**Hand-over note: dancing toy kid**

I visited a toy company that supplies give-away toys to a large food manufacturer. It needs a battery-driven toy kid that dances, sings and lights up, for ages three and up. The character belongs to the manufacturer: a child in a cat-eared hood with headphones, open jacket and big shoes, one thumb up and a football in the other hand.

They take 200,000 a year. The price is reopened every year, so they want €5.80 ex works without cells, and room for about 3% off each year after that.

What they need:

- Height between 200 and 270 mm. In any pose in which it stops, it must fit a display box 180 mm wide, 130 mm deep and 270 mm high inside.
- No more than 500 g with cells.
- 4.5 V from three AA cells. The cells may come out only with a tool, and no screw may come loose when the compartment is opened.
- Arms and legs both move to the music. It crosses one metre of smooth, level floor within a minute and stays on its feet.
- Light shows at the head and the hands.
- Children will hold a leg or force an arm while it runs. It must dance again afterwards.
- If forgotten, it stops by itself within five minutes.
- From the manufacturer's test sheet: whatever a child can grip stays on under a 67 N pull in any direction and a 0.34 N m twist. The toy still works after falls from a 0.9 m table.
- No moving joint may pinch a finger painfully.

It is used indoors, on tables and hard floors. Nobody expects repairs beyond changing cells, but their returns desk wants to open it with an ordinary screwdriver.

How it is made, and by whom, is open.

# The design

## What loads a dancing toy

I plan for 375 g with cells, but the pieces as sized come to about 440 g, so one foot carries 4.3 N. Play is worse. A 67 N pull fore-and-aft on a shoe, 48 mm below the leg's guide and with the hip 15 mm above it, puts 67 × 48/15 = 214 N on the hip. The same pull on a hand 70 mm from the shoulder is 4.7 N m. The drive must let go long before that.

## One motor for four limbs

| Choice | Taken | Alternative | Why it loses |
|---|---|---|---|
| Power | one 130-size motor, one cross shaft | a second motor for the arms | another 17 g motor and another reduction; the price aim rules it out |
| Travel | stepping legs with one-way rollers | driven wheels under still feet | the legs would need their own linkage as well |
| Overload | clutch on the crank, detent at each shoulder | rigid drive | teeth and links break, as worked below |
| Speaker | back of the hood | back of the trunk | three cells side by side take 56 × 45 mm there |

## From 8,000 rpm to a dance step

Four spur stages of module 0.5 give 34/10 × 30/10 × 30/10 × 32/8 = 122, so the crank turns at 65 rpm. The motor's 0.7 mN m × 122 × 60% efficiency gives 0.05 N m. Lifting the body takes 4.3 N × 2.5 mm = 11 mN m, and the arms about 3 mN m each. That leaves a factor of three for friction.

With a rigid drive, 214 N on the 2.5 mm throw is 0.53 N m, or 63 N at the output gear's 8.5 mm pitch radius. On 3 mm of face, with a form factor of 0.33, that is 63/(3 × 0.5 × 0.33) = 127 MPa, about twice what acetal bears. So the output gear drives through a spring-loaded toothed dog. I estimate that it slips at 0.08 to 0.12 N m; at 0.12 the tooth sees 29 MPa.

## Legs that step and kick

Each crank has a 2.5 mm throw, and the two stand half a turn apart. A steel rod 15 mm below the shaft guides a slot in each leg, so the foot swings about 8 mm each way and rises and falls 2.5 mm. The journals are skewed 4.5°, which kicks the leg out by up to 9° without another drive. A heel link behind each leg keeps the sole level as the leg swings.

Two steps of 15.3 mm make 31 mm a turn, or 2 m a minute at 65 rpm. A pawl locks each toe roller against rolling back. The tyres reach 7 mm to each side and the sole's edge, 22 mm out, is 3.8 mm above the floor. It grounds at atan(3.8/15) = 14° of roll; I expect 12°.

A 67 N pull fore-and-aft on a shoe bends the leg's bar, 34 mm higher, with 2.3 N m. Hollowed from front and back, the bar would have a section modulus of 29 mm³ and see 79 MPa, more than acetal bears. It is therefore hollowed from its sides, with 2 mm walls and zigzag ribs between them: 67 mm³ and 34 MPa. Sideways the same moment meets 53 mm³, for 43 MPa. The plate under the eye is weaker that way where its slot starts: 9 × 3.4²/6 = 17 mm³, on which 67 N × 52 mm would put about 200 MPa. It bends until the leg meets the trunk; what it then bears must be worked out, and the plate thickened if that is too much. The pull would also take a crank shaft of C45 close to its yield, so the shaft is of tempered 42CrMo4, with nearly twice the yield.

## Arms that give way

An eccentric of 3 mm drives a 10.3 mm lever through a link, which swings the arm 17° each way. With a rigid lever, 4.7 N m would put 460 N into the cranked link. Sprung jaws on the lever therefore slip on the hub at an estimated 0.10 to 0.14 N m, which is at most 14 N in the link. A lug then stops the arm 3° past its swing, and the jaws find their seats again on the next stroke.

The hub's two bearings are 16 mm apart. A 67 N pull across the hand gives 67 × 70/16 = 293 N on a 1.5 mm rib round a 10.4 mm journal: 19 MPa.

The ball is cemented and screwed to the palm. A peg about 10 mm off the screw's axis takes a twist: 0.34 N m/10 mm = 34 N.

## Pieces and how they are made

At 200,000 a year moulds pay for themselves, and coloured mouldings save most of the painting. Nearly all open in two plates, so the shells part front from back and the sleeves and gloves along their middle. Legs, shoes, arm links, levers and rollers are the same left and right.

| Pieces | Material | Process | What it asks |
|---|---|---|---|
| Hood, trunk, jacket, face, arms, ball, shoes | ABS | injection moulding | walls mostly 1.5 to 2.1 mm, draft |
| Gear case and cover | ABS | injection moulding | bearings moulded in |
| Gears, dog, cranks, links, legs, rollers, pawls | acetal | injection moulding | tapered journals; slides for guide bush |
| Tyres | TPE | moulding | stretched on the hubs |
| Crank shaft | steel 42CrMo4, tempered | hexagon bar, turned and knurled ends | clocks both cranks |
| Guide rod | steel C45 | drawn bar, cut and chamfered | |
| Contacts | spring steel, nickel plated | stamping | tags folded behind the bay |
| Clutch spring | spring steel | coiling | |
| Circuit board | FR4 | two copper layers, reflow soldered | parts on the top only |

Bought: motor, 27 mm speaker, slide switch, seven 3 mm lamps, steel pins, tapping screws and a nylon washer.

## Current, light and leads

The toy draws up to 1.65 A as the motor starts, and the slide switch is rated 0.5 A. It therefore works only the gate of a power transistor. The sound chip stops the motor after a second above 0.7 A, and after three minutes of play. It pulses the motor and reads its voltage between the pulses, to hold the crank under 70 rpm.

Lamps sit in ears, fingers, thumbs and ball. Head leads rise through the neck; hand leads pass through 6 mm bores in the shoulder hubs, with a loop of slack. No lead enters a leg.

## Building it, and opening it again

The gearbox is stacked on the right crank and closed with three screws; the left crank is pressed on and the guide rod pushed through. Legs, shoes and arms follow. The trunk's back comes down over the drive, then the hood's back. All leads are plugged in from the front before the chest closes. Headphones and hood front follow, then cells and door.

Four screws open the hood and then four the trunk, all from behind. The battery door has tabs and one screw, which a nylon washer keeps in the door.

## Check against the note

| Target | Verdict |
|---|---|
| 200 to 270 mm high | met: 241 mm, under 255 at the top of a step with the body leaning |
| Box 180 × 130 × 270 mm | met: 162 mm across the hands, under 170 with the body leaning, and 4 mm more with the thicker stop lugs; 114 mm deep in full stride (hand 75 forward, heel 39 back) |
| 500 g | met on estimate: 375 g planned, but the pieces as sized come to about 440 g with cells of 23 g each; to be weighed |
| Three AA cells, tool, captive screw | met |
| Arms and legs move to the music | all four move off one crank shaft; keeping the beat isn't shown, as the chip only caps the speed: song and crank speed have to be matched |
| Sings | speaker fitted; song and loudness still to be settled |
| 1 m a minute, upright | 2 m a minute, or 1.5 m if every step slips back a full ratchet pitch of 3.4 mm; balance to be tested |
| Light at head and hands | met: lamps in both ears and both hands |
| Dances after a limb is held | to be tested; how the chip restarts the motor after a cut-out has yet to be laid down |
| Stops within 5 minutes | met: 3 minutes |
| 67 N, 0.34 N m | not met: the arm stop is crushed; the leg's plate to be worked out, the rest to be tested |
| Falls from 0.9 m | to be tested; walls back the headphones, stops catch the cells |
| No painful pinch | not met: leg openings are bare; to be tested once covered |
| Opens with an ordinary screwdriver | met: cross-head screws, four in the hood and four in the trunk |
| €5.80, then 3% a year | not costed: moulds, pieces, assembly and leg covers have to be priced before release; one motor, moulded bearings, shared left and right pieces and two-plate moulds serve it |

Weak spots, all of them open:

- The openings round the legs are not shrouded. Only the clutch and the motor's cut-out limit a pinch. That allows 0.12 N m/2.5 mm = 48 N in mid-stroke and more toward its ends, where the crank's lever shortens, so each leg must be covered against fingers from trunk to shoe before release; the cover's drag and price have to be checked.
- 67 N in the arm's swing direction puts about 450 N on the stop lug, 450/(7 × 1.95) = 33 MPa in shear, at the limit of ABS, and 450/(3.3 × 1.95) = 70 MPa on its flank, which crushes it. The lug must be 3.9 mm thick instead of 1.95, which halves both; shoulders and arms then move out 2 mm a side, and the trunk's outline and the jacket have to be widened to suit.
- The clutch relies on friction to stay above the running torque, so its grease matters: with no friction, 10 N of spring at 5 mm on 45° flanks holds only 0.05 N m, the motor's rated torque at the crank. The grease must be specified and the slip measured; if it is too low, the flanks must be steeper.
- The body sways about 7° each way. I estimate that it rocks over above 77 rpm, only a tenth above the chip's limit of 70. That limit must come down; a metre a minute needs just 42 rpm, even if every step slips back.

To do next, as the model below has neither leg covers nor thicker lugs:

1. Draw both; they hold up release.
2. Work out the leg's plate, the clutch's grease, the chip's speed limit and restart, and the price.
3. Pull, twist and pinch samples before moulds are cut.

design.py (build123d, millimetres) builds the pieces and their assembly, and ends with product, the parts list, where each made piece names the folder of its shop programs. Its other words: bodies: what moves as one, the first standing still; joins: how the copies of a body hold; joints: a tree, each at 0 in the pose drawn; flexible: thin and springy; stops: copies that meet at the end of a range; loops: pins that close a linkage; couples: gears, screws, belts and cables; followers: pushed along until they touch; rolls: how it runs on the floor; springs: their two ends; cables: drawn only; order: each copy with the way it comes from, and how far; show: about six seconds of the product at work; set: formed after fitting; along: threaded on before the wire is fixed; yearly: how many are made in a year; spec: the ratings, loads, sizes and flows of such a product; drives: what moves each axis; tools: tool points with their payload. Part 1 of 3:

FILE: design.py
"""Dancing toy kid with a cat hood and a football. One motor works both legs and both arms.

Left and right are the figure's own: left is +x. Every moulding is built with its mould opening along its own z;
the shells of head and torso are built face-on, x across, y the height, z out of the seam.
Heights count from a datum under the soles; the tyres stand RIDE below it.
"""

import math
from functools import cache

from build123d import *


# ---------------------------------------------------------------- sizes: mouldings and screws
WALL = 1.5
RIB = 1.3
DRAFT = 1.0
RIB_DRAFT = 0.6
SCREW_D, PILOT_D, CLEAR_D = 2.3, 1.8, 2.6  # tapping screws for plastics
BOSS_D, WELL_D = 4.8, 5.2  # the boss that takes a screw, the well for its head
WELL_WALL, WELL_FLOOR, SPIGOT = 1.1, 1.6, 1.2  # round and under the head; how far a boss enters its well
PEG_D, WASHER_D = 2.4, 8
LAMP_D, LAMP_FLANGE_D, LAMP_LEADS = 3, 3.8, 4  # T-1 lamp
LEAD_IN = 0.4

# ---------------------------------------------------------------- sizes: head
# Half outlines run from the top down the left side: (x, height), the crest with its depth in front of the seam.
HOOD_RIM = [(0, 230), (13, 229), (25, 225.2), (35, 218.7), (43.6, 209), (48.4, 197), (49.6, 184), (49.8, 169), (48.8, 156), (44, 146.5), (35, 140.4), (19, 136.4), (0, 135.2)]
HOOD_CREST = [(0, 214.5, 44), (10, 213.5, 43.5), (19, 210.3, 42.5), (27, 205, 41), (34, 197.7, 39.5), (38.7, 189, 37.5), (41, 179.5, 36.5), (41.6, 168.5, 36), (41, 157, 36), (37.4, 147.6, 36.5), (28.6, 142.2, 37.2), (15, 139.3, 37.5), (0, 138.6, 37.5)]
HOOD_OPENING = [(0, 207.4), (8.5, 206.6), (16, 204.2), (23, 200), (29, 194), (32.8, 186.6), (34.4, 179), (34.9, 169), (34.8, 158), (32.2, 149), (24.7, 144.2), (13, 142.1), (0, 141.7)]
HOOD_CENTRE, HOOD_BACK_DEPTH = (0, 181), 35  # depth
FACE_SEAT, OPENING_DRAFT = 23, 3  # floor of the hood's opening
FACE_CENTRE, FACE_DEPTH, FACE_GAP, FACE_WALL = (0, 173), 18.5, 1.25, 1.9
CHEEK, EYE, EYE_SIZE, EYE_RISE = (20, 158), (14.7, 175.3), (7.9, 8.6), 0.6
NOSE, NOSE_R, NOSE_RISE, MOUTH = (0, 165), 4.2, 3.6, [(-4.6, 152.6), (0, 151), (4.6, 152.6)]
FACE_SCREWS = [(-23, 172), (23, 172)]
HAIRLINE = [(40, 175), (34.4, 180.8), (27.8, 187), (18.5, 193.5), (9, 198.3), (6.2, 199), (4.5, 198.1), (4.2, 196), (5.1, 193.2), (5.6, 191.2), (4.6, 189.7), (2.4, 189.3),
            (-4.5, 190.6), (-12.3, 194), (-16.8, 197.6), (-19.2, 198.7), (-21.4, 197.3), (-26.7, 191.9), (-33.7, 184.8), (-40, 178)]
FRINGE, FRINGE_FROM, FRINGE_PEGS = 2.2, 32, [(-5, 195.5), (1, 194)]  # pegs
EAR_RIM = [(32, 239.5), (39.8, 236.6), (44.4, 229.3), (45.6, 219), (43.6, 209), (37, 203), (27, 204), (17, 211), (12, 221), (15.2, 230.6), (23, 237.1)]
EAR_CENTRE, EAR_DEPTH = (31, 222), 13
EAR_LAMP = (30.5, 223.5)  # its flange
PHONE_Z, PHONE_R, PHONE_X = 173.5, 22.5, 41  # PHONE_X: the ring's inner end
PHONE_RING, PHONE_CAP, PHONE_TOP, PHONE_BUTTON_R, PHONE_GROOVES = 17, 5, 24, 14, 16
PHONE_PIPING, PHONE_GROOVE = 1.6, (0.6, 0.5)  # the bead round the cushion; width and depth of a groove
PHONE_LUG, PHONE_SEAT_R = (3.6, 11, 1.6), 19.5  # the ring's lugs, and the opening in the wall behind it
HOOD_SCREWS, HOOD_MEET = [(-22, 152), (22, 152), (-21, 196), (21, 196)], 13
SPEAKER_Z, SPEAKER_D, SPEAKER_SEAT, SPEAKER_RIM = 181, 27, 28, 2.2
SPEAKER_SCREWS = [(-16.4, SPEAKER_Z), (16.4, SPEAKER_Z)]
NECK_W, NECK_DEPTH, NECK_FLANGE_W, NECK_FLANGE_Z, NECK_FLANGE_T = 21.7, 8, 27, 137.5, 1.7
NECK_RIBS, NECK_GRIP = (5, 12.2), 0.02  # ribs of the hood, and how tight their notches sit on the flange

# ---------------------------------------------------------------- sizes: torso
TORSO_RIM = [(0, 133), (13, 133.2), (25, 134), (35, 134.8), (43.3, 133.9), (47.3, 129.4), (47, 119.5), (44.2, 109.5), (43.9, 101), (45.4, 91), (46, 81), (44.3, 70.5), (38.8, 61), (31.2, 54.6), (22.5, 51.2), (13.5, 49.8), (6.3, 51.1), (0, 53.4)]
TORSO_CROWN = [(0, 133), (13, 132), (23.5, 129.5), (31, 126), (36, 122), (39.5, 117.5), (42, 112.5), (44, 106), (45, 100), (46, 91), (46, 81), (43.5, 71), (38, 62), (30.5, 55.8), (22, 52.4), (13.5, 50.5), (6.3, 49.6), (0, 49.4)]
TORSO_CENTRE, TORSO_FRONT, TORSO_BACK = (0, 90), 33, 33  # depths
SHOULDER_Z, SHOULDER_FLAT, ARMPIT_Z = 122, 44.6, 105
JACKET, JACKET_PANEL, JACKET_GAP, HEM_Z = 1.65, 3, 0.15, 78.2
PANEL = [(23, 143), (19.3, 134.5), (14, 129.3), (11.1, 122), (10.3, 107), (11.5, 95), (15, 85.6), (23, 80), (34, 77.5), (46, 77.5), (56, 82), (60, 110), (56, 143), (38, 150)]
ZIP_FLAP = [(14, 121.3), (9.8, 121), (6.5, 119), (5.2, 114), (5, 104), (5.8, 93.5), (7.7, 88.5), (12, 86.2), (17, 86.2), (20.5, 89.5), (19, 104), (17.5, 118)]
HEM_FLAP = [(17, 88), (15, 84.5), (15.3, 79.5), (17.3, 75.6), (21.5, 73.5), (29, 72.8), (35.2, 73), (38.5, 74.8), (39.5, 78.5), (37, 83), (27, 88)]
JACKET_SCREW, JACKET_BOSS_Z, JACKET_PEG = (25, 93), 23, (30, 110)
EYELET, EYELET_R, CORD_R, CORD_TIP, CORD_END = (17.2, 126.8), 3.7, 1.9, 105.5, 100.3
CORD_PEGS = [(16.8, 119), (16.8, 109)]
LEG_OPENING = (15.3, 33.3, 9.5, 13)  # from x, to x, reach in front and behind
TORSO_SCREWS, TORSO_MEET = [(-35, 73.5), (35, 73.5), (-37.9, 99), (37.9, 99)], 7
# The arm's hub, from its inner end: journal, drum for the lever's jaws, flange, and the neck in the shoulder
HUB_END, HUB_JOURNAL_R, HUB_DRUM_R, HUB_FLANGE_R, HUB_R, HUB_BORE = 27.6, 5.2, 7.5, 8.5, 6.5, 3
HUB_RIB, HUB_DRUM, HUB_FLANGE = 28.65, 38, (40.4, 42.75)
ARM_LUG, ARM_OVERRUN = (3.5, 11.4), 3  # half width and reach of the lug on the hub; degrees from the end of the swing to its stop

# Battery bay for three AA cells (IEC 60086 LR6), in the back's own coordinates
CELL_D, CELL_L, CELL_PITCH = 14.3, 50.3, 14.8
BAY_Z, BAY_HALF, BAY_FLOOR, DOOR_Z, DOOR = 96, 28.2, 18, 33.6, 1.6
HUMP = (34.6, 25.2)
DOOR_SCREW, DOOR_SLIDE, DOOR_TAB = (31.9, BAY_Z), 2.6, 6
DOOR_HEAD_Z, DOOR_BOSS_Z, KEEPER_T = 33.3, 31.6, 0.4  # the sunk screw, and the washer that keeps it in the door
STRIP, CONTACT_H, CONTACT_ROOT, CONTACT_BEND, CONTACT_R = 0.15, 13.8, 2.2, 25, 1.2
TONGUE_W, TONGUE_END, SLIT = 7, 2.4, 0.7
TAG_X, TAG_W, TAG_L, TAG_R = 4.5, 3, 5, 0.6  # an end contact's tag stands so far off its middle
CELL_STOPS, CELL_STOP_H = (24.4, 25.5), 3.2  # at a cell's plus and minus end: they leave a tongue 0.45 of overtravel
SWITCH_Z, SWITCH_SEAT, SWITCH_HOLES, SWITCH_TRAVEL = 65, 21.6, 15, 3
BOARD_Z, BOARD_T, BOARD_HALF, BOARD_FRONT, BOARD_BACK, BOARD_RIB = 121.3, 1.2, 23.5, -9, 13, 22.3
WIRE_GUIDE = (-19.5, 100)  # keeps the minus lead off the crank
POWER_SOCKET_X, MOTOR_SOCKET_X = 11.7, -9.7  # JST PH, on the front edge
HEAD_SOCKET_Y, HAND_SOCKETS = -4.5, {1: (20.9, -4), -1: (-19.5, -4)}  # JST SH, upright in front of the seam

# ---------------------------------------------------------------- sizes: drive, seen along x as (y, z)
MODULE, SHIFT, BACKLASH = 0.5, 0.5, 0.08
OUTPUT_TEETH, WHEEL_TEETH, FIRST_TEETH, PINION_TEETH, MOTOR_TEETH = 34, 30, 32, 10, 8
STAGES = [(OUTPUT_TEETH, PINION_TEETH, 140), (WHEEL_TEETH, PINION_TEETH, 35), (WHEEL_TEETH, PINION_TEETH, 140), (FIRST_TEETH, MOTOR_TEETH, 90)]  # wheel, pinion, direction to the pinion
RATIO = math.prod(wheel / pinion for wheel, pinion, _ in STAGES)
WHEEL_W, PINION_W, GEAR_TOPS, OUTPUT_FACE = 2, 4.4, [5.4, 8.2, 11], (-1.2, 2)
PIN_D, PIN_L, PIN_STARTS, GEAR_BORE = 2, 16, [-5, -5, -4], 2.1
MOTOR_PINION_W, PINION_COLLAR, SHAFT_FLAT = 4, (4.8, 2.8), 0.25  # the collar's diameter and length; the depth of the flat on the motor's shaft
CRANK_Z, GUIDE_Z, THROW, ARM_THROW, SKEW, CRANK_PHASE = 82, 67, 2.5, 3, 4.5, 86
SHAFT_HEX, SHAFT_L, KNURL_D, KNURL_L, ROD_D, ROD_L = 3, 36, 2.7, 3.6, 3, 64
CASE_HALF, CASE_SEAM = 13, 1.6
CASE_OUTLINE = [(12, 59), (12, 108.3), (4.3, 108.3), (4.3, 120.7), (-20, 120.7), (-20, 72), (-7, 59)]
NEST_X, NEST_LUG = 11.3, 7  # the ribs under the case, inside the sweep of the arm links; the height of the lugs that carry the trunk on it
CASE_SCREWS = [(7.6, 63.4), (-15.6, 73.8), (7.6, 103.9)]
MOTOR_D, MOTOR_FLATS, MOTOR_L, MOTOR_NOSE, MOTOR_RPM = 20, 15, 25, 6.15, 8000  # 130-size motor
DOG_R, DOG_TEETH, DOG_RISE, DOG_FLANK = 6.3, 6, 0.8, 45
CRANK_HUB_R, CRANK_IN, ECCENTRIC_R, ECCENTRIC, CRANK_FLANGE_R, CRANK_FLANGE_T = 3.5, 9.6, 6.8, (13.4, 16.6), 10, 1.2
JOURNAL_R, JOURNAL_TAPER, EYE_R, EYE_IN, EYE_OUT = 4.1, 5.2, 6.5, 3.5, 2.3
BUSH_R, BUSH_FLANGE_R, BUSH_GAP = 2.5, 3.5, 4.8
LINK_W, LINK_T, LINK_JOG, LINK_EYE_X, LINK_PIN_R = 4.5, 2.7, (10.6, 26.5), 33.65, 2.3
LEVER_X, LEVER_T, LEVER_RING_R, LEVER_TURN = 35.2, 2.6, 6.5, 38
JAW_T, JAW_W, JAW_ANGLE, DETENT_W, DETENT_DEPTH, DETENT_FLANK = 1.4, 5, 100, 1.1, 0.65, 35  # the lever's spring jaws, and their teeth
CLUTCH_SPRING = dict(wire=0.6, outer=5.2, active_coils=5, free_length=10.7, fitted_length=CRANK_IN - OUTPUT_FACE[1])

# ---------------------------------------------------------------- sizes: arms
ARM_SWING, ARM_SEAM = 17, 46.7
WRIST, HAND_YAW, WRIST_R = (65, 33.6), 9, 8.7  # across, forward
SLEEVE = [((ARM_SEAM, -12.2), (ARM_SEAM, 12.2), 12.2), ((55.8, -7.6), (48.6, 14.2), 11.6), ((63.6, 1.4), (51, 18), 10.9), ((69.2, 12.4), (53.5, 23.4), 10), ((72.3, 23), (55.4, 29.3), 9.2)]  # outer edge, inner edge, height
SLEEVE_SCREWS = [(56.8, 1.6), (64.3, 17.7)]
STUB, STUB_FLANGE_R, STUB_BORE = 5.4, 6.2, 2.4
# The hand: x from the wrist to the fingers, y toward the thumb, z out of its back. Rows: x, lower edge, upper edge, height.
GLOVE_BACK = [(0.3, -9, 9, 9), (5, -10.4, 11.8, 10.2), (11, -13.2, 15.8, 11.2), (17, -16.6, 17.6, 11.7), (23, -18.6, 17.4, 11.4), (28, -18.4, 16, 10), (32, -15.6, 13.2, 7.7), (35.5, -9.5, 8, 4)]
GLOVE_PALM = [*[(x, low, high, deep) for (x, low, high, _), deep in zip(GLOVE_BACK, (9, 10.4, 11))], (16.5, -16.3, 17.5, 10.4), (21, -15.5, 16.6, 8.8), (24.5, -12, 13, 6.6), (26.8, -7, 7.5, 3.8)]
FINGERS = [(32, 11, 5.3, 10), (35.2, 2.1, 5.5, 12.4), (35, -7.1, 5.3, 11.6), (31.2, -14.5, 4.6, 10.4)]  # x, y, radius, length
KNUCKLES, GLOVE_HEM = [10, 11.3, 10.4, 8], 0.4
THUMB, THUMB_TILT, THUMB_R, THUMB_L, THUMB_TAPER = (15.6, 17), 10, 5.5, 12.2, 1.4
PALM_SCREW, PALM_DISH, WEB = (16.5, 2.6), 3.5, 1.4
FINGER_LAMP, BALL_LAMP, BALL_LAMP_SEAT = (35.1, -2.5), (15.8, -4.3), 0.5
BALL_R, BALL_WALL, BALL_SEAM, BALL_TURN = 17.5, 1.8, (0.05, 0.45), (-157, 12, -85)
BALL_HEADING, BALL_TILT, BALL_SEAT = -50, 55, 2.4  # how its halves part against the palm; the wall under its screw
BALL_KEY, BALL_KEY_D, BALL_KEY_L = (7, 5.5), 3, 2.5  # the peg on the inner half that keys it in the palm

# ---------------------------------------------------------------- sizes: legs and shoes
LEG_X, LEG_L, LEG_W, LEG_DEPTH, LEG_PLATE, LEG_PLATE_W = 22, 62.7, 9, 7, 3.4, 14
LEG_SLOT, LEG_KEYHOLE, LEG_BAR = 9.6, 22.4, 27.6  # down from the eye
LEG_WALL, TRUSS_PITCH, TRUSS_BAYS = 2, 5.6, 5
ANKLE_Z, ANKLE_RANGE, ANKLE_PIN = 20, 11, (3, 16)
# The heel link runs behind the leg, from a pin on the journal's end to a pin behind the ankle
HEEL_ARM, HEEL_LEAD, HEEL_PIN_R, HEEL_T, HEEL_EYE_X, HEEL_SHANK_X = 8.4, 97.6, 2.35, 2.2, 3.55, 3.1
HEEL_SHANK = [(-1.5, -3), (1.2, -7.5), (5.2, -15), (5.2, -30), (6.6, -61), (10.2, -61), (8.9, -36), (9.6, -26), (9.6, -14.5), (3.6, 1.5)]
SHOE_PLAN = [(0, -48.5), (8.5, -47), (15.5, -42), (19.8, -34.5), (21, -25), (20.2, -13), (18.6, 0), (17.9, 12.5), (15.8, 23), (9, 28.3), (0, 29.5)]  # the heel reaches back so far that it stands on a slope of 10 degrees
SHOE_ROWS = [(9, -48.5, 29.5, 1, 1), (16, -47.9, 29, 0.985, 0.985), (22, -46, 28.1, 0.96, 0.97), (27, -42, 27, 0.91, 0.95), (30.5, -35.5, 26, 0.83, 0.935), (33, -25.5, 25.2, 0.76, 0.915),
             (35.8, -17.5, 24.1, 0.73, 0.89), (39, -12.5, 22.5, 0.69, 0.85), (41.6, -9, 20.5, 0.62, 0.77), (43.3, -5, 17.5, 0.52, 0.64)]  # height, toe, heel, width of toe and of heel
VAMP = [(0, -56), (11, -55), (15, -49), (15.3, -38), (14, -27), (11.3, -18), (9.6, -10), (8, -3), (0, -1)]
TOE_CAP = [(0, -41.2), (7, -41.1), (13, -40.8), (19, -40.5), (25, -44), (22, -54), (0, -60)]
SEAM_W, SEAM_DEPTH, VAMP_STEP, TOE_STEP, SHOE_WALL = 0.9, 0.9, 0.4, 0.2, 2.1
DECK_Z, COLLAR, DECK_HOLE, DECK_HOLE_D = 39.5, (9.7, 15.5), (6.8, -3), 1.5
LACES, LACE_PEGS = [-22, -17], [(-7.5, -19.5), (7.5, -19.5)]  # pegs
SOLE_Z, SOLE_TOP, SOLE_RIM = 2.1, 10.8, 1.6
SOLE_SCREWS = [((0, -41), 13), *[((s * 11.4, HEEL_ARM / 2), ANKLE_Z + 1.5) for s in (-1, 1)]]  # place, height of the seat; the rear pair stands between ankle and heel pin
ANKLE_BLADE = 1.7  # thickness of the blades over those pins
ROLLERS, ROLLER_Z, ROLLER_R, ROLLER_HALF, ROLLER_HUB_R, TYRE_W, AXLE_L = [-30, 22], 4.3, 6, 7, 3.5, 5.3, 22
TYRE_GAP, THRUST_LIP = 0.5, 2.3  # round the tyres in the sole's windows; half the width of the lips that a roller's hub runs against
RIDE = ROLLER_R - ROLLER_Z  # the sole's edge clears the floor until the shoe rolls 14 degrees; the dance rolls it 12
RATCHET_R, RATCHET_TEETH, RATCHET_W = 4.6, 11, 2.9
PAWL, PAWL_ANGLE, PAWL_W, PAWL_PIN_L, PAWL_LIFT = (-20.5, 10.3), 78, 2.4, 10, 12  # a tooth lifts it 6 degrees, its stop lets it rise PAWL_LIFT


# ---------------------------------------------------------------- forms that the mouldings share
def sin(angle):
    return math.sin(math.radians(angle))


def cos(angle):
    return math.cos(math.radians(angle))


def tan(angle):
    return math.tan(math.radians(angle))


def both(half):
    """A closed outline from its half on +x."""
    return [*half, *[(-p[0], *p[1:]) for p in half[-2:0:-1]]]


def fade(t):
    """From 0 to 1 without a kink."""
    t = min(max(t, 0), 1)
    return t * t * (3 - 2 * t)


@cache
def quarter(width, height, full, count, flank=None):
    """Steps along a quarter oval from (1, 0) to (0, 1), closer where it turns. full: 2 an ellipse, 3 fuller; flank: the same for its side alone."""
    fine = [(max(cos(90 * fade(k / 360)), 0) ** (2 / full), sin(90 * fade(k / 360)) ** (2 / (flank or full))) for k in range(361)]
    run, length = [0], 0
    for a, b in zip(fine, fine[1:]):
        across, up = (a[0] - b[0]) * width, (b[1] - a[1]) * height
        length += math.hypot(across, up)
        run.append(length + math.atan2(across, up) * height / 4)
    return [fine[0], *[fine[min(range(361), key=lambda i: abs(run[i] - run[-1] * k / count))] for k in range(1, count)], (0, 1)]


def dome(rim, centre, depth, full, base=0, crown=None, relief=None, count=10):
    """Contours of a dome over rim. Toward its top they take the outline crown; relief(x, y) lifts the surface."""
    middle, loops = Vector(centre), []
    reach = sum((Vector(p) - middle).length for p in rim) / len(rim)
    steps = quarter(reach, depth, full, count)
    for size, rise in [*steps[:-1], (steps[-2][0] / 4, (1 - (steps[-2][0] / 4) ** full) ** (1 / full))]:
        size *= 1 - 2 * tan(DRAFT) * rise * depth / reach
        blend = fade((1 - size) / 0.45)
        plan = [middle + (Vector(p) + (Vector(q) - Vector(p)) * blend - middle) * size for p, q in zip(rim, crown or rim)]
        loops.append([Vector(p.X, p.Y, base + rise * (depth + (relief(p.X, p.Y) if relief else 0))) for p in plan])
    return [*loops[:-1], level(loops[-1])]


def level(loop, z=None):
    z = sum(p.Z for p in loop) / len(loop) if z is None else z
    return [Vector(p.X, p.Y, z) for p in loop]


def heading(before, here, after):
    """The direction of a curve at the middle one of three points."""
    a, b = here - before, after - here
    return (a + b if min(a.length, b.length) < 1e-9 else a * (b.length / a.length) + b * (a.length / b.length)).normalized()


def inset(loops, wall, past=1, top=None, ends=None):
    """The contours moved inward by wall (a number, or one for each contour).
    Those of a dome: the first drops by past and the last stays level. Those of a tube: first and last fall on the planes in ends."""
    count, moved = len(loops[0]), []
    for k, loop in enumerate(loops):
        below, above, step = loops[max(k - 1, 0)], loops[min(k + 1, len(loops) - 1)], wall[k] if isinstance(wall, list) else wall
        normals = [heading(loop[i - 1], p, loop[(i + 1) % count]).cross(heading(below[i], p, above[i])).normalized() for i, p in enumerate(loop)]
        if k == 0:
            hand = math.copysign(1, normals[0].dot(loop[0] - loop[count // 2]))
        moved.append([p - n * (step * hand) for p, n in zip(loop, normals)])
    if not ends:
        return [level(moved[0], loops[0][0].Z - past), *moved[1:-1], level(moved[-1], top)]
    onto = lambda loop, toward, plane: [p + (q - p) * ((plane.origin - p).dot(plane.z_dir) / (q - p).dot(plane.z_dir)) for p, q in zip(loop, toward)]
    return [onto(moved[0], moved[1], ends[0]), *moved[1:-1], onto(moved[-1], moved[-2], ends[1])]


def closed(loop, like=None):
    """A smooth closed wire through the points, paced as the points of like are spaced."""
    like, knots = [Vector(p) for p in like or loop], [0]
    for a, b in zip(like, like[1:] + like[:1]):
        knots.append(knots[-1] + (b - a).length)
    return Wire([Edge.make_spline([Vector(p) for p in loop], periodic=True, parameters=knots)])


def evened(loops, count):
    """Contours at even steps on smooth curves through the given ones: a loft through uneven ones waves."""
    run = [0]
    for a, b in zip(loops, loops[1:]):
        run.append(run[-1] + sum((q - p).length for p, q in zip(a, b)) / len(a))
    rates = [[(q - p) / (t1 - t0) for p, q in zip(a, b)] for a, b, t0, t1 in zip(loops, loops[1:], run, run[1:])]
    slopes = [[(p * (t2 - t1) + q * (t1 - t0)) / (t2 - t0) for p, q in zip(a, b)] for a, b, t0, t1, t2 in zip(rates, rates[1:], run, run[1:], run[2:])]
    slopes = [[p * 2 - q for p, q in zip(rates[0], slopes[0])], *slopes, [p * 2 - q for p, q in zip(rates[-1], slopes[-1])]]
    out = []
    for i in range(1, count):
        k = max(j for j in range(len(loops) - 1) if run[j] <= run[-1] * i / count)
        step = run[k + 1] - run[k]
        t = (run[-1] * i / count - run[k]) / step
        out.append([a + (b - a) * fade(t) + (p * (1 - t) - q * t) * (t * (1 - t) * step) for a, b, p, q in zip(loops[k], loops[k + 1], slopes[k], slopes[k + 1])])
    return [loops[0], *out, loops[-1]]


def lofted(loops, like=0, count=None, ruled=False):
    """A solid through the contours."""
    return Solid.make_loft([closed(loop, loops[like]) for loop in (loops if ruled else evened(loops, count or max(2 * len(loops), 20)))], ruled)


def shrunk(outline, by):
    """A flat outline's points moved inward."""
    flat = [Vector(p[0], p[1]) for p in outline]
    hand = math.copysign(1, sum(a.X * b.Y - a.Y * b.X for a, b in zip(flat, flat[1:] + flat[:1])))
    return [p + Vector(0, 0, hand).cross(heading(flat[i - 1], p, flat[(i + 1) % len(flat)])) * by for i, p in enumerate(flat)]


def drafted(outline, z0, z1, draft, true_at, less=0):
    """A prism over a smooth outline, which it has (or lies less inside of) at the height true_at. It narrows upward, or widens if draft is negative."""
    return lofted([level(shrunk(outline, less + (z - true_at) * tan(draft)), z) for z in (z0, z1)], ruled=True)


def rounded_prism(corners, r, z0, z1, draft=RIB_DRAFT):
    """A prism over a polygon with rounded corners, which has its size at z0 and narrows toward z1."""
    with BuildPart() as prism:
        with BuildSketch(Plane.XY.offset(z0)) as plan:
            Polygon(*corners, align=None)
            fillet(plan.vertices(), r)
        extrude(amount=abs(z1 - z0), dir=(0, 0, z1 - z0), taper=draft)
    return prism.part


def post(at, z0, z1, d, draft=RIB_DRAFT):
    """A round post or hole, d across at z0, that widens toward z1."""
    plane = Plane((at[0], at[1], z0), x_dir=(1, 0, 0), z_dir=(0, 0, z1 - z0))
    return Solid.make_cone(d / 2, d / 2 + abs(z1 - z0) * tan(draft), abs(z1 - z0), plane) if draft else Solid.make_cylinder(d / 2, abs(z1 - z0), plane)


def block(x0, x1, y0, y1, z0, z1, draft=RIB_DRAFT, r=0):
    """A rib or pocket that has these sizes at z0 and widens toward z1; r rounds its corners."""
    ends = []
    for z, grow in ((z0, 0), (z1, abs(z1 - z0) * tan(draft))):
        wire = Wire.make_rect(abs(x1 - x0) + 2 * grow, abs(y1 - y0) + 2 * grow)
        ends.append(Pos((x0 + x1) / 2, (y0 + y1) / 2, z) * (wire.fillet_2d(r + grow, wire.vertices()) if r else wire))
    return Solid.make_loft(ends, True)


def turned(profile, axis=Axis.Z):
    """A solid of revolution from its corners (radius, place along the axis)."""
    corners = [(r, 0, h) if axis == Axis.Z else (h, 0, r) if axis == Axis.X else (0, h, r) for r, h in profile]
    return Solid.revolve(Face(Wire.make_polygon(corners)), 360, axis)


def egg(radius, length):
    """An ellipsoid about z: its radius and half its length."""
    arc = Edge.make_ellipse(length, radius, Plane((0, 0, 0), x_dir=(0, 0, 1), z_dir=(0, 1, 0)), 0, 180)
    return Solid.revolve(Face(Wire([arc, Edge.make_line(arc @ 1, arc @ 0)])), 360, Axis.Z)


def height(solid, x, y):
    """The top of a solid over a point."""
    return max(p.Z for p, _ in solid.find_intersection_points(Axis((x, y, 0), (0, 0, 1))))


def well(at, seat, mouth, spigot=SPIGOT):
    """What a screw needs in the piece under its head, which meets a boss at z = seat: the tube, and the holes in it."""
    way = math.copysign(1, mouth - seat)
    tube = post(at, seat - way * spigot, mouth, WELL_D + 2 * WELL_WALL)
    holes = [post(at, seat + way * WELL_FLOOR, mouth + way * 6, WELL_D), post(at, seat - way * 0.5, seat + way * (WELL_FLOOR + 0.5), CLEAR_D)]
    return tube, holes + [post(at, seat, seat - way * (spigot + 1), BOSS_D + 0.2, 3)] * bool(spigot)


def pilot(at, z0, z1):
    """The hole that a tapping screw cuts its thread in, with a lead-in at z0."""
    way = math.copysign(1, z1 - z0)
    return Pos(at[0], at[1]) * turned([(0, z0 - way * 0.2), (PILOT_D / 2 + 0.4, z0 - way * 0.2), (PILOT_D / 2, z0 + way * 0.4), (PILOT_D / 2 - abs(z1 - z0) * tan(RIB_DRAFT), z1), (0, z1)])


def countersink(at, z, way, d, deep=LEAD_IN):
    """The lead-in of a hole that goes from the face at z along way (1 up, -1 down)."""
    return post(at, z + way * deep, z - way * 0.1, d, 45)


def lamp_seat():
    """The room of a lamp that points along +y, its flange at the origin."""
    body, flange = LAMP_D / 2 + 0.05, LAMP_FLANGE_D / 2 + 0.1
    return turned([(0, -3), (body, -3), (body, -0.1), (flange, -0.1), (flange, 1.1), (body, 1.1), (body, 4), (0, 4)], Axis.Y)


def bead(rows, base):
    """A cord that lies on a surface and runs along x. rows: (x, y of its middle, half width, height); base(x, y) is the surface."""
    loops = []
    for x, y, half, high in rows:
        left, middle, right = (base(x, y + k * half) - 0.35 for k in (-1, 0, 1))
        floor = lambda t: middle + (right - left) / 2 * t + ((right + left) / 2 - middle) * t * t
        loops.append([Vector(x, y + half * cos(a), floor(cos(a)) + high * sin(a)) for a in range(-60, 300, 30)])
    return lofted(loops, like=len(rows) // 2, count=3 * len(rows))


def oval(back, front, high, lean=None, full=2.0):
    """A section through two points of the parting plane. lean: the way that its top tips over, for the draft of an end face."""
    middle, half = (Vector(back) + Vector(front)) / 2, (Vector(front) - Vector(back)) / 2
    power = lambda v: math.copysign(abs(v) ** (2 / full), v) if abs(v) > 1e-9 else 0
    return [middle + half * power(cos(a)) + (Vector(0, 0, 1) + Vector(lean or (0, 0)) * tan(DRAFT)) * (high * power(sin(a))) for a in range(-60, 300, 30)]


def above(z=0, way=1):
    """Everything on one side of a level."""
    return Solid.make_box(400, 400, 100, Plane((-150, -100, z if way > 0 else z - 100)))


def flipped(points, hand):
    return [(p[0], hand * p[1], *p[2:]) for p in points]


# ---------------------------------------------------------------- head
def hood_front_contours():
    """From the seam over the crest of the rolled edge, and down the opening to the face's seat."""
    lines = []
    for rim, crest, lip in zip(both(HOOD_RIM), both(HOOD_CREST), zip(shrunk(both(HOOD_OPENING), 0), shrunk(both(HOOD_OPENING), 1))):
        depth, rim, crest, inward = crest[2], Vector(rim), Vector(crest[:2]), lip[1] - lip[0]
        flank = 2.2 + 2.3 * fade((228 - rim.Y) / 40) + 3.5 * fade((156 - rim.Y) / 22)
        line = [crest + (rim - crest) * size * (1 - 0.09 * rise) + Vector(0, 0, depth * rise) for size, rise in quarter((rim - crest).length, depth, 2, 10, flank)]
        drop = 0.9 * (lip[0] - crest).length
        line += [crest + (lip[0] - crest) * (sin(a) / sin(80)) + Vector(0, 0, depth - drop * (1 - cos(a))) for a in (28, 55, 80)]
        deep = line[-1].Z - FACE_SEAT
        lines.append(line + [lip[0] + inward * (0.15 + deep * t * tan(OPENING_DRAFT)) + Vector(0, 0, FACE_SEAT + deep * (1 - t)) for t in (0.2, 0.55, 1)])
    return [list(loop) for loop in zip(*lines)]


@cache
def hood_skin(front, wall=0):
    """Half the hood with its ears; with wall, what lies so far inside."""
    head = hood_front_contours() if front else dome(both(HOOD_RIM), HOOD_CENTRE, HOOD_BACK_DEPTH, 2.5)
    ear = dome(EAR_RIM, EAR_CENTRE, EAR_DEPTH, 2.1, count=6)
    if wall:
        head, ear = inset(head, wall, top=FACE_SEAT - wall if front else None), inset(ear, wall)
    with BuildPart() as skin:
        add([lofted(head), lofted(ear), lofted([[Vector(-p.X, p.Y, p.Z) for p in loop] for loop in ear])])
    return skin.part


def hood_ribs():
    """Ribs whose notches take the lugs of the headphones, the walls that back their rings, and the ribs that clamp the neck's flange."""
    reach, wall, (inner, outer) = PHONE_R + PHONE_LUG[0] - 1.2, PHONE_X - 0.3, NECK_RIBS
    seat = lambda s: block(s * (wall - RIB), s * wall, PHONE_Z - reach, PHONE_Z + reach, 0, 50) - Pos(0, PHONE_Z) * turned([(0, s * 36), (PHONE_SEAT_R, s * 36), (PHONE_SEAT_R, s * 43), (0, s * 43)], Axis.X)
    return [*[block(s * (PHONE_X - 2.6), s * 52, PHONE_Z + v * reach - RIB / 2, PHONE_Z + v * reach + RIB / 2, 0, 50) for s in (1, -1) for v in (1, -1)], seat(1), seat(-1),
            *[block(s * x - RIB / 2, s * x + RIB / 2, 130, NECK_FLANGE_Z + 5, start, 50) for x, start in ((inner, NECK_DEPTH - 1), (outer, 0)) for s in (1, -1)]]


def hood_openings():
    """What opens at the seam in both halves: headphones and neck. The hood's screws draw the notch tight on the taper of the flange."""
    phones = [Pos(0, PHONE_Z) * turned([(0, s * (PHONE_X - 0.05)), (PHONE_R + 0.3, s * (PHONE_X - 0.05)), (PHONE_R + 0.3, s * 53), (0, s * 53)], Axis.X) for s in (1, -1)]
    return [*phones, block(-NECK_W / 2 - 0.05, NECK_W / 2 + 0.05, 130, 138, NECK_DEPTH + 0.1, -1, DRAFT),
            block(-NECK_FLANGE_W / 2 - 0.2, NECK_FLANGE_W / 2 + 0.2, NECK_FLANGE_Z + NECK_GRIP, NECK_FLANGE_Z + NECK_FLANGE_T - NECK_GRIP, NECK_DEPTH + 1.55, -1, DRAFT)]


def lug_notches():
    reach = PHONE_R + PHONE_LUG[0] - 1.2
    return [block(s * (PHONE_X - 0.1), s * (PHONE_X + PHONE_LUG[2] + 0.1), PHONE_Z + v * reach - 1.5, PHONE_Z + v * reach + 1.5, PHONE_LUG[1] / 2 + 0.1, -1) for s in (1, -1) for v in (1, -1)]


def make_hood_front():
    with BuildPart() as room:
        add(hood_skin(True, WALL))
        add([*hood_ribs(), *[post(at, HOOD_MEET, 50, BOSS_D) for at in HOOD_SCREWS]], mode=Mode.SUBTRACT)
    with BuildPart() as hood:
        add(hood_skin(True))
        add(room.part, mode=Mode.SUBTRACT)
        add([*hood_openings(), *lug_notches(), *[pilot(at, HOOD_MEET, FACE_SEAT - 1.2) for at in HOOD_SCREWS]], mode=Mode.SUBTRACT)
        with BuildSketch(Plane.XY.offset(FACE_SEAT + 1)):  # window and screw holes behind the face
            with Locations((0, 176)):
                RectangleRounded(36, 54, 14)
            with Locations(*FACE_SCREWS):
                Circle(CLEAR_D / 2)
        extrude(amount=-WALL - 2, mode=Mode.SUBTRACT)
    return hood.part


def make_hood_back():
    wells = [well(at, -HOOD_MEET, 46) for at in HOOD_SCREWS]
    speaker, lamps = (0, SPEAKER_Z), [(s * EAR_LAMP[0], EAR_LAMP[1]) for s in (1, -1)]
    with BuildPart() as room:
        add(hood_skin(False, WALL))
        add([*hood_ribs(), *[tube for tube, _ in wells], post(speaker, SPEAKER_SEAT - SPEAKER_RIM, 50, SPEAKER_D + 2.6),
             *[post(at, SPEAKER_SEAT - SPEAKER_RIM, 50, BOSS_D) for at in SPEAKER_SCREWS], *[block(x - 3.2, x + 3.2, y - 1.1, y + 2.1, 0, 16) for x, y in lamps]], mode=Mode.SUBTRACT)
        add([post(speaker, SPEAKER_SEAT, SPEAKER_SEAT - 3, SPEAKER_D + 0.2, DRAFT), post(speaker, SPEAKER_SEAT + 2.5, SPEAKER_SEAT - 2, SPEAKER_D - 2.4, DRAFT)])
        add(hood_skin(False, WALL) & post(speaker, 45, SPEAKER_SEAT - 1, SPEAKER_D - 3.4, DRAFT))
    with BuildPart() as hood:
        add(hood_skin(False))
        add(room.part, mode=Mode.SUBTRACT)
        add([tube & block(-60, 60, 120, 240, -30, 1, 0) for tube, _ in wells])
        add([*hood_openings(), *lug_notches(), *[hole for _, holes in wells for hole in holes], *[Pos(at) * lamp_seat() for at in lamps],
             *[pilot(at, SPEAKER_SEAT - SPEAKER_RIM, SPEAKER_SEAT + 4.4) for at in SPEAKER_SCREWS]], mode=Mode.SUBTRACT)
        with BuildSketch(Plane.XY.offset(SPEAKER_SEAT + 3)):  # sound holes
            with Locations(speaker):
                Circle(1)
                for ring in (1, 2):
                    with PolarLocations(4.4 * ring, 6 * ring):
                        Circle(1)
        extrude(amount=8, mode=Mode.SUBTRACT)
    return hood.part


def face_rim():
    return [(p.X, p.Y) for p in shrunk(both(HOOD_OPENING), FACE_GAP)]


def face_relief(x, y):
    """Full cheeks under shallow eye sockets."""
    bump = lambda at, wide, high: math.exp(-((abs(x) - at[0]) / wide) ** 2 - ((y - at[1]) / high) ** 2)
    return 4.2 * bump(CHEEK, 13, 8) - 1.2 * bump(EYE, 11, 8) + 1.2 * bump((0, MOUTH[1][1] + 4), 14, 9)


@cache
def face_skin(wall=0, past=1):
    loops = dome(face_rim(), FACE_CENTRE, FACE_DEPTH, 2.8, FACE_SEAT, relief=face_relief, count=12)
    return lofted(inset(loops, wall, past) if wall else loops)


def nose(wall=0):
    """A button that blends into the face; with wall, its hollow."""
    with BuildPart() as button:
        with BuildSketch(Plane.XZ):
            with BuildLine():
                r, top = NOSE_R - wall, NOSE_RISE - wall
                side = Spline((0, top), (0.62 * r, top - 0.25 * r), (r, 0.9 - wall), (r + 2.2, -1 - wall), tangents=[(1, 0), (1, -0.6)])
                Polyline(side @ 1, (r + 2.3, -1.2 - 2 * wall), (0, -1.2 - 2 * wall), side @ 0)
            make_face()
        revolve(axis=Axis.Z)
    return Pos(*NOSE, height(face_skin(), *NOSE)) * button.part


def eye(side):
    """The ball of an eye stands a little proud of its socket."""
    outline = [(side * EYE[0] + EYE_SIZE[0] * cos(a), EYE[1] + EYE_SIZE[1] * sin(a)) for a in range(0, 360, 30)]
    return face_skin(-EYE_RISE) & drafted(outline, 36, 44, 30, 40)


def make_face_mask():
    with BuildPart() as room:
        add([face_skin(FACE_WALL), nose(FACE_WALL)])
        add([post(at, FACE_SEAT, 50, BOSS_D) for at in FACE_SCREWS], mode=Mode.SUBTRACT)
    with BuildPart() as lips:
        with BuildSketch(Plane.XY.offset(36)):
            SlotArc(Edge.make_three_point_arc(*MOUTH), 1.7)
        extrude(amount=10)
        add(face_skin(0.75), mode=Mode.SUBTRACT)
    with BuildPart() as face:
        add([face_skin(), nose(), eye(1), eye(-1)])
        add([room.part, lips.part], mode=Mode.SUBTRACT)
        add([*[pilot(at, FACE_SEAT, FACE_SEAT + 13) for at in FACE_SCREWS], *[post(at, 32, 48, PEG_D + 0.05) for at in FRINGE_PEGS]], mode=Mode.SUBTRACT)
    return face.part


def make_fringe():
    with BuildPart() as above_hairline:
        for z in (FACE_SEAT + 0.2, 48):
            lift = (z - 40) * tan(3)
            with BuildSketch(Plane.XY.offset(z)):
                with BuildLine():
                    Spline([(x, y + lift) for x, y in HAIRLINE])
                    (x0, y0), (x1, y1) = HAIRLINE[-1], HAIRLINE[0]
                    Polyline((x0, y0 + lift), (x0, 215), (x1, 215), (x1, y1 + lift))
                make_face()
        loft(ruled=True)
    with BuildPart() as fringe:
        add(face_skin(-FRINGE))
        add(above_hairline.part, mode=Mode.INTERSECT)
        fillet(max(fringe.edges(), key=lambda edge: edge.center().Z), 1)
        add(drafted(face_rim(), FRINGE_FROM, 50, DRAFT, FRINGE_FROM + 15), mode=Mode.INTERSECT)
        add(face_skin(-0.1), mode=Mode.SUBTRACT)
        add([post((x, y), height(face_skin(), x, y) - 4.5, height(face_skin(), x, y) + 1.2, PEG_D) for x, y in FRINGE_PEGS])
    return fringe.part


def make_headphone_ring():
    """A ribbed cushion with a piping round its edge; its middle rises through the cap as the button."""
    top, button, (wide, deep) = PHONE_RING, PHONE_BUTTON_R, PHONE_GROOVE
    shoulder = [(PHONE_R - 0.1, top - 6.2), (PHONE_R - 0.4, top - 3.7), (PHONE_R - 1.3, top - PHONE_PIPING)]
    with BuildPart() as groove:
        with BuildSketch(Plane.XZ):
            with BuildLine():
                floor = ThreePointArc(*[(r - deep, z) for r, z in shoulder])
                Polyline(floor @ 1, floor @ 1 + (0, 0.1), (PHONE_R + 1, top - PHONE_PIPING + 0.1), (PHONE_R + 1, 6), (PHONE_R - deep, 6), floor @ 0)
            make_face()
        extrude(amount=wide, both=True)
        add(block(PHONE_R - 3, PHONE_R + 2, -wide / 2, wide / 2, 5, top, 0.8), mode=Mode.INTERSECT)
    with BuildPart() as ring:
        with BuildSketch(Plane.XZ):
            with BuildLine():
                Polyline((0, PHONE_TOP - WALL), (button - 3.5, PHONE_TOP - 1.1 - WALL), (button - 1.4, PHONE_TOP - 3.4), (button - 1.3, top - 1.3), (PHONE_R - 4.2, top - 1.3), (PHONE_R - 2.1, top - 4), (PHONE_R - 1.5, 0), (PHONE_R + 0.1, 0), shoulder[0])
                ThreePointArc(*shoulder)
                piping = ThreePointArc((PHONE_R - 1.9, top - PHONE_PIPING + 0.05), (PHONE_R - 2.1, top - 0.6), (PHONE_R - 2.7, top))
                Line(shoulder[-1], piping @ 0)
                Polyline(piping @ 1, (button + 0.05, top), (button - 0.05, top + PHONE_CAP + 0.3))
                Spline((button - 0.05, top + PHONE_CAP + 0.3), (button - 3, PHONE_TOP - 0.8), (0, PHONE_TOP), tangents=[(-1, 0.7), (-1, 0)])
                Line((0, PHONE_TOP), (0, PHONE_TOP - WALL))
            make_face()
        revolve(axis=Axis.Z)
        with PolarLocations(0, PHONE_GROOVES):
            add(groove.part, mode=Mode.SUBTRACT)
        add([block(-PHONE_LUG[1] / 2, PHONE_LUG[1] / 2, s * (PHONE_R - 1.4), s * (PHONE_R + PHONE_LUG[0]), 0, PHONE_LUG[2], 0) for s in (1, -1)])
    return ring.part


def make_headphone_cap():
    inner, outer = PHONE_BUTTON_R + 0.1, PHONE_R - 2.7
    with BuildPart() as cap:
        with BuildSketch(Plane.XZ):
            with BuildLine():
                ThreePointArc((outer, 0), (outer - 1.3, PHONE_CAP - 1.7), (inner + 1, PHONE_CAP))
                Polyline((inner + 1, PHONE_CAP), (inner + 0.06, PHONE_CAP), (inner, 0), (inner + 1.3, 0), (inner + 1.4, PHONE_CAP - 1.7), (outer - 2.4, PHONE_CAP - 2.6), (outer - 1.4, 0), (outer, 0))
            make_face()
        revolve(axis=Axis.Z)
    return cap.part


# ---------------------------------------------------------------- torso
def belly(x, y):
    return 1.5 * math.exp(-(x / 30) ** 2 - ((y - 80) / 22) ** 2)


@cache
def torso_skin(front, wall=0, past=1, puffed=False):
    """Half the trunk; with wall, what lies so far inside, or outside if it is negative. puffed: the jacket's panels."""
    loops = dome(both(TORSO_RIM), TORSO_CENTRE, TORSO_FRONT if front else TORSO_BACK, 2.5 if front else 3, crown=both(TORSO_CROWN), relief=belly if front else None)
    if puffed:
        wall = [wall - JACKET - (JACKET_PANEL - JACKET) * fade(k / 5) for k in range(len(loops))]
    return lofted(inset(loops, wall, past) if wall else loops)


def shoulder_flats(x):
    return [block(s * x, s * 60, ARMPIT_Z, 145, -2, 30, RIB_DRAFT) for s in (1, -1)]


def neck(wall=0):
    """The neck with the flange that the hood closes under; with wall, its bore."""
    if wall:
        return block(wall - NECK_W / 2, NECK_W / 2 - wall, 126, 142, NECK_DEPTH - wall, -1, DRAFT)
    with BuildPart() as stub:
        add(block(-NECK_W / 2, NECK_W / 2, 131.8, NECK_FLANGE_Z + 1, NECK_DEPTH, 0, DRAFT))
        add(block(-NECK_FLANGE_W / 2, NECK_FLANGE_W / 2, NECK_FLANGE_Z, NECK_FLANGE_Z + NECK_FLANGE_T, NECK_DEPTH + 1.5, 0, DRAFT))
    return stub.part


def torso_openings(front=True):
    """What opens at the seam in both halves: shoulders and legs."""
    bearings = [(0, HUB_END - 0.5), (HUB_JOURNAL_R + 0.1, HUB_END - 0.5), (HUB_JOURNAL_R + 0.1, HUB_DRUM), (HUB_R + 0.12, HUB_DRUM), (HUB_R + 0.12, 50), (0, 50)]
    hubs = [Pos(0, SHOULDER_Z) * turned([(r, s * x) for r, x in bearings], Axis.X) for s in (1, -1)]
    return [*hubs, *[block(s * LEG_OPENING[0], s * LEG_OPENING[1], 44, 60, LEG_OPENING[2 if front else 3], -1, DRAFT) for s in (1, -1)]]


def hub_ribs():
    """The inner bearings of the arms, 16 from the outer ones: a pull of 67 N across the hand bears on them with 290 N."""
    return [block(s * (HUB_RIB - WALL / 2), s * (HUB_RIB + WALL / 2), SHOULDER_Z - 8, 140, 0, 35) for s in (1, -1)]


def arm_stops(front):
    """Ribs inside the shoulders. A lug on each hub meets them when a hand forces the arm past its swing."""
    end, (half, reach) = -1 if front else 1, ARM_LUG
    angle = LEVER_TURN - link_lean() + end * (ARM_SWING + ARM_OVERRUN)
    face = [(SHOULDER_Z - r * cos(angle) + end * half * sin(angle), end * r * sin(angle) + half * cos(angle)) for r in (HUB_FLANGE_R - 0.4, reach + 0.2)]
    top = face[0] if front else (face[0][0] + 0.9, face[0][1] + 0.5)
    outline = [*face, (face[1][0] - 0.3, 30), (top[0] + 0.3, 30), *[top] * (not front)]
    return [Solid.extrude(Face(Wire.make_polygon([(s * (HUB_FLANGE[0] + 0.3 - z * tan(RIB_DRAFT)), y, z) for y, z in outline])), (s * 8, 0, 0)) for s in (1, -1)]


def rod_cradles():
    """Ribs from the flanks, between which the ends of the guide rod lie."""
    return [block(s * (ROD_L / 2 - 1.5), s * 48, GUIDE_Z - RIB / 2, GUIDE_Z + RIB / 2, ROD_D / 2 + 0.1, 35) for s in (1, -1)]


def jacket_sockets():
    """For the bosses of the jacket fronts: the cups, and the holes that come from outside."""
    places = [(s * JACKET_SCREW[0], JACKET_SCREW[1]) for s in (1, -1)]
    return [post(at, JACKET_BOSS_Z - WELL_FLOOR, 40, BOSS_D + 2.6) for at in places], [post(at, JACKET_BOSS_Z, 40, BOSS_D + 0.2) for at in places]


def make_torso_front():
    cups, sockets = jacket_sockets()
    case_front = -min(y for y, _ in CASE_OUTLINE)
    with BuildPart() as room:
        add(torso_skin(True, WALL))
        add([*shoulder_flats(SHOULDER_FLAT - WALL), *hub_ribs(), *arm_stops(True), *rod_cradles(), *cups, *[post(at, TORSO_MEET, 40, BOSS_D) for at in TORSO_SCREWS],
             *[block(s * 8.5, s * (8.5 + RIB), 80, 114, case_front + 0.05, 40) for s in (1, -1)],  # bear on the gear case
             *[block(s * (LEVER_X - 0.3 - RIB), s * (LEVER_X - 0.3), SHOULDER_Z - 3, 140, HUB_JOURNAL_R + 0.3, 30) for s in (1, -1)],  # keep the levers on the hubs
             *[block(s * (BOARD_RIB - RIB / 2), s * (BOARD_RIB + RIB / 2), BOARD_Z - 0.2, 140, 0.1 - BOARD_FRONT, 35) for s in (1, -1)]], mode=Mode.SUBTRACT)
    with BuildPart() as torso:
        add([torso_skin(True), neck()])
        add([room.part, neck(WALL), *shoulder_flats(SHOULDER_FLAT)], mode=Mode.SUBTRACT)
        add([*torso_openings(), *sockets, *[pilot(at, TORSO_MEET, TORSO_MEET + 10) for at in TORSO_SCREWS],
             *[post((s * JACKET_SCREW[0], JACKET_SCREW[1]), JACKET_BOSS_Z - 3, JACKET_BOSS_Z + 1, CLEAR_D) for s in (1, -1)],
             *[post((s * x, y), height(torso_skin(True), x, y) - 5, 36, PEG_D + 0.2) for x, y in (JACKET_PEG, *CORD_PEGS) for s in (1, -1)]], mode=Mode.SUBTRACT)
    return torso.part


def jacket_back(wall=0):
    """The back of the jacket down to its hem, one piece with the trunk."""
    return torso_skin(False, wall - JACKET, 1 if wall else 0) & block(-60, 60, HEM_Z + wall, 150, 40, -2, 3)


def bay_hump(wall=0):
    return block(wall - HUMP[0], HUMP[0] - wall, BAY_Z - HUMP[1] + wall, BAY_Z + HUMP[1] - wall, DOOR_Z - wall if wall else DOOR_Z + DOOR, 21, 3, 3.5 - wall)

def bay_pockets():
    """What is open to the back: bay, the door's bed, notches for its tabs and its screw, and the switch's recess."""
    half = 1.5 * CELL_PITCH + 0.2
    return [block(-BAY_HALF, BAY_HALF, BAY_Z - half, BAY_Z + half, BAY_FLOOR, 40), block(-BAY_HALF - 1.9, 40, BAY_Z - half - 1.2, BAY_Z + half + 1.2, DOOR_Z, 40, DRAFT, 1.5),
            *[block(-BAY_HALF - 1.9, 1 - BAY_HALF, y - DOOR_TAB / 2 - 0.3, y + DOOR_TAB / 2 + 0.3, DOOR_Z - 1.6, 40, 0) for y in bay_valleys()],
            block(BAY_HALF - 0.1, 40, BAY_Z - 4.2, BAY_Z + 4.2, DOOR_BOSS_Z, 39), block(-4.6, 4.6, SWITCH_Z - 2.9, SWITCH_Z + 2.9, SWITCH_SEAT + 2.4, 40, 6, 1.5)]


def bay_valleys():
    return [BAY_Z - CELL_PITCH / 2, BAY_Z + CELL_PITCH / 2]


def tab_rooms():
    """Under the rim of the bay, for the door's tabs."""
    return [block(-BAY_HALF - 4.7, -BAY_HALF - 1.9, y - DOOR_TAB / 2 - 0.3, y + DOOR_TAB / 2 + 0.3, DOOR_Z + 0.15, DOOR_Z - 2.5, 0) for y in bay_valleys()]


def bay_fittings():
    """Ribs between the cells, the lips behind which the contacts slide down, and the stops that take the blow of a cell in a fall."""
    top, lip, fittings = BAY_FLOOR + CONTACT_H, BAY_HALF - 1.3, []
    for s in (1, -1):
        part, side = BAY_Z + s * CELL_PITCH / 2, 1.5 * CELL_PITCH + 0.2
        fittings += [block(-18, 18, part - 0.65, part + 0.65, BAY_FLOOR + 4.2, BAY_FLOOR - 0.5), block(s * (lip - 0.5), s * (BAY_HALF + 0.5), part - 0.6, part + 0.6, top, BAY_FLOOR - 0.5),
                     block(s * (lip - 1.4), s * lip, part - 1.7, part + 1.7, top - 0.5, BAY_FLOOR - 0.4),
                     *[block(s * (lip - 1.4), s * lip, BAY_Z + v * (side - 1.9), BAY_Z + v * (side + 0.5), top - 0.5, BAY_FLOOR - 0.5) for v in (1, -1)],
                     *[block(s * (lip - 0.5), s * (BAY_HALF + 0.5), BAY_Z + v * (side - 0.8), BAY_Z + v * (side + 0.6), top, BAY_FLOOR - 0.4) for v in (1, -1)]]
    for row in (1, 0, -1):
        y, plus = BAY_Z + row * CELL_PITCH, 1 if row else -1
        fittings += [block(s * face, s * (lip - 0.1), y - TONGUE_W / 2, y + TONGUE_W / 2, BAY_FLOOR + CELL_STOP_H, BAY_FLOOR - 0.4) for s, face in zip((plus, -plus), CELL_STOPS)]
    return fittings


def tag_slots():
    """The ways for the contacts' tags through the floor of the bay."""
    return [block(s * (BAY_HALF - 1.2), s * (BAY_HALF - 0.02), BAY_Z + s * y - TAG_W / 2 - 0.3, BAY_Z + s * y + TAG_W / 2 + 0.3, BAY_FLOOR + 0.2, BAY_FLOOR - 2, 0)
            for s in (1, -1) for y in (CELL_PITCH - TAG_X, -CELL_PITCH / 2)]


def make_torso_back():
    wells = [well(at, -TORSO_MEET, 36) for at in TORSO_SCREWS]
    half, switch_screws = 1.5 * CELL_PITCH + 0.2 + WALL, [(s * SWITCH_HOLES / 2, SWITCH_Z) for s in (1, -1)]
    (case_back, case_bottom), (_, case_step) = CASE_OUTLINE[:2]
    with BuildPart() as room:
        add([torso_skin(False, WALL), jacket_back(WALL), bay_hump(WALL)])
        add([*shoulder_flats(SHOULDER_FLAT - WALL), *hub_ribs(), *arm_stops(False), *rod_cradles(), *[tube for tube, _ in wells], block(-BAY_HALF - WALL, BAY_HALF + WALL, BAY_Z - half, BAY_Z + half, BAY_FLOOR - WALL, 40),
             post(DOOR_SCREW, DOOR_BOSS_Z - 8.2, 40, BOSS_D), block(BAY_HALF + 1, 40, BAY_Z - 5.7, BAY_Z + 5.7, DOOR_BOSS_Z - WALL, 40),
             *[block(WIRE_GUIDE[0] + s * 0.7, WIRE_GUIDE[0] + s * (0.7 + RIB), WIRE_GUIDE[1] - 1.5, WIRE_GUIDE[1] + 1.5, BAY_FLOOR - WALL - 2.8, BAY_FLOOR - 1) for s in (1, -1)],
             block(-6, 6, SWITCH_Z - 4.3, SWITCH_Z + 4.3, SWITCH_SEAT + 0.9, 40, 6, 2.5), *[post(at, SWITCH_SEAT, 40, BOSS_D) for at in switch_screws]], mode=Mode.SUBTRACT)
        for s in (1, -1):  # the gear case lies in a nest of ribs; more of them take the board and the ends of the guide rod
            x0, x1, cheeks = s * NEST_X, s * (NEST_X + RIB), (case_bottom + 6, case_step - 4)
            add([block(x0, x1, 45, case_step + 2, case_back + 0.05, 40), block(x0 - s * 0.1, x1 + s * 0.1, 44, case_bottom - 0.15, case_back - 5, 41), block(x0 - s * 0.1, x1 + s * 0.1, case_step + 0.15, case_step + NEST_LUG, case_back - 5, 17),
                 *[block(s * (CASE_HALF + 0.1), s * (CASE_HALF + 3), y, y + RIB, case_back - 2.6, 40) for y in cheeks],
                 *[block(s * (NEST_X + RIB / 2), s * (CASE_HALF + 1), y, y + RIB, case_back + 0.05, 40) for y in cheeks],
                 block(s * (BOARD_RIB - RIB / 2), s * (BOARD_RIB + RIB / 2), BOARD_Z - 2.6, 140, 5, 35),
                 block(s * (ROD_L / 2 + 0.2), s * 48, GUIDE_Z - RIB / 2 + 0.03, GUIDE_Z + RIB / 2 - 0.03, 0, ROD_D)], mode=Mode.SUBTRACT)
        add(block(-CASE_HALF, CASE_HALF, case_bottom + 4, case_step - 2, case_back - 1.6, case_back - 2.7, 30))  # lead-in of the nest
    with BuildPart() as torso:
        add([torso_skin(False), jacket_back(), bay_hump(), neck()])
        add([room.part, neck(WALL), *shoulder_flats(SHOULDER_FLAT + JACKET)], mode=Mode.SUBTRACT)
        add([*bay_pockets(), *tab_rooms()], mode=Mode.SUBTRACT)
        add([*bay_fittings(), *[tube & above(0.5, -1) for tube, _ in wells]])
        add([*torso_openings(False), *[hole for _, holes in wells for hole in holes], pilot(DOOR_SCREW, DOOR_BOSS_Z, DOOR_BOSS_Z - 7), *[pilot(at, SWITCH_SEAT, SWITCH_SEAT + 6.2) for at in switch_screws],
             block(-1.7 - SWITCH_TRAVEL / 2, 1.7 + SWITCH_TRAVEL / 2, SWITCH_Z - 1.7, SWITCH_Z + 1.7, SWITCH_SEAT + 2.6, SWITCH_SEAT), *tag_slots(),
             *[block(s * (BOARD_RIB - 2), s * (BOARD_RIB + 2), BOARD_Z - 0.1, BOARD_Z + BOARD_T + 0.1, BOARD_BACK + 0.05, 4) for s in (1, -1)]], mode=Mode.SUBTRACT)
    return torso.part


def door_notch():
    """The head of the door's screw lies in it, flush with the back."""
    return block(DOOR_SCREW[0] - WELL_D / 2 + 0.2, 40, BAY_Z - WELL_D / 2, BAY_Z + WELL_D / 2, DOOR_HEAD_Z, DOOR_Z + 3, DRAFT, 2)


def make_battery_door():
    half = 1.5 * CELL_PITCH + 1.2
    with BuildPart() as door:
        add(block(-BAY_HALF - 1.7, HUMP[0] - 0.2, BAY_Z - half, BAY_Z + half, DOOR_Z, DOOR_Z + DOOR, 0, 1.6))
        for y in bay_valleys():  # tabs, and lugs that hold the contacts down
            add([block(-BAY_HALF - 1.5 - DOOR_SLIDE, 1.2 - BAY_HALF, y - DOOR_TAB / 2, y + DOOR_TAB / 2, DOOR_Z - 1.5, DOOR_Z, 0),
                 block(BAY_HALF - 1.6, BAY_HALF - 0.05, y - 2.5, y + 2.5, DOOR_Z - 1.5, DOOR_Z, 0)])
        add([block(x - 0.5, x + 0.5, BAY_Z - 20, BAY_Z + 20, DOOR_Z - 0.8, DOOR_Z, 0) for x in (-14, 14)])
        add(block(BAY_HALF + 0.2, HUMP[0] - 0.2, BAY_Z - 3.9, BAY_Z + 3.9, DOOR_BOSS_Z + KEEPER_T, DOOR_Z, 0))
        add(door_notch(), mode=Mode.SUBTRACT)
        with BuildSketch(Plane.XY.offset(DOOR_Z + DOOR)):  # thumb grip
            with Locations((-18, BAY_Z)), GridLocations(2.4, 0, 4, 1):
                SlotOverall(14, 1.1, rotation=90)
        extrude(amount=-0.4, mode=Mode.SUBTRACT)
        add(post(DOOR_SCREW, DOOR_BOSS_Z, DOOR_Z + 3, CLEAR_D), mode=Mode.SUBTRACT)
    return door.part
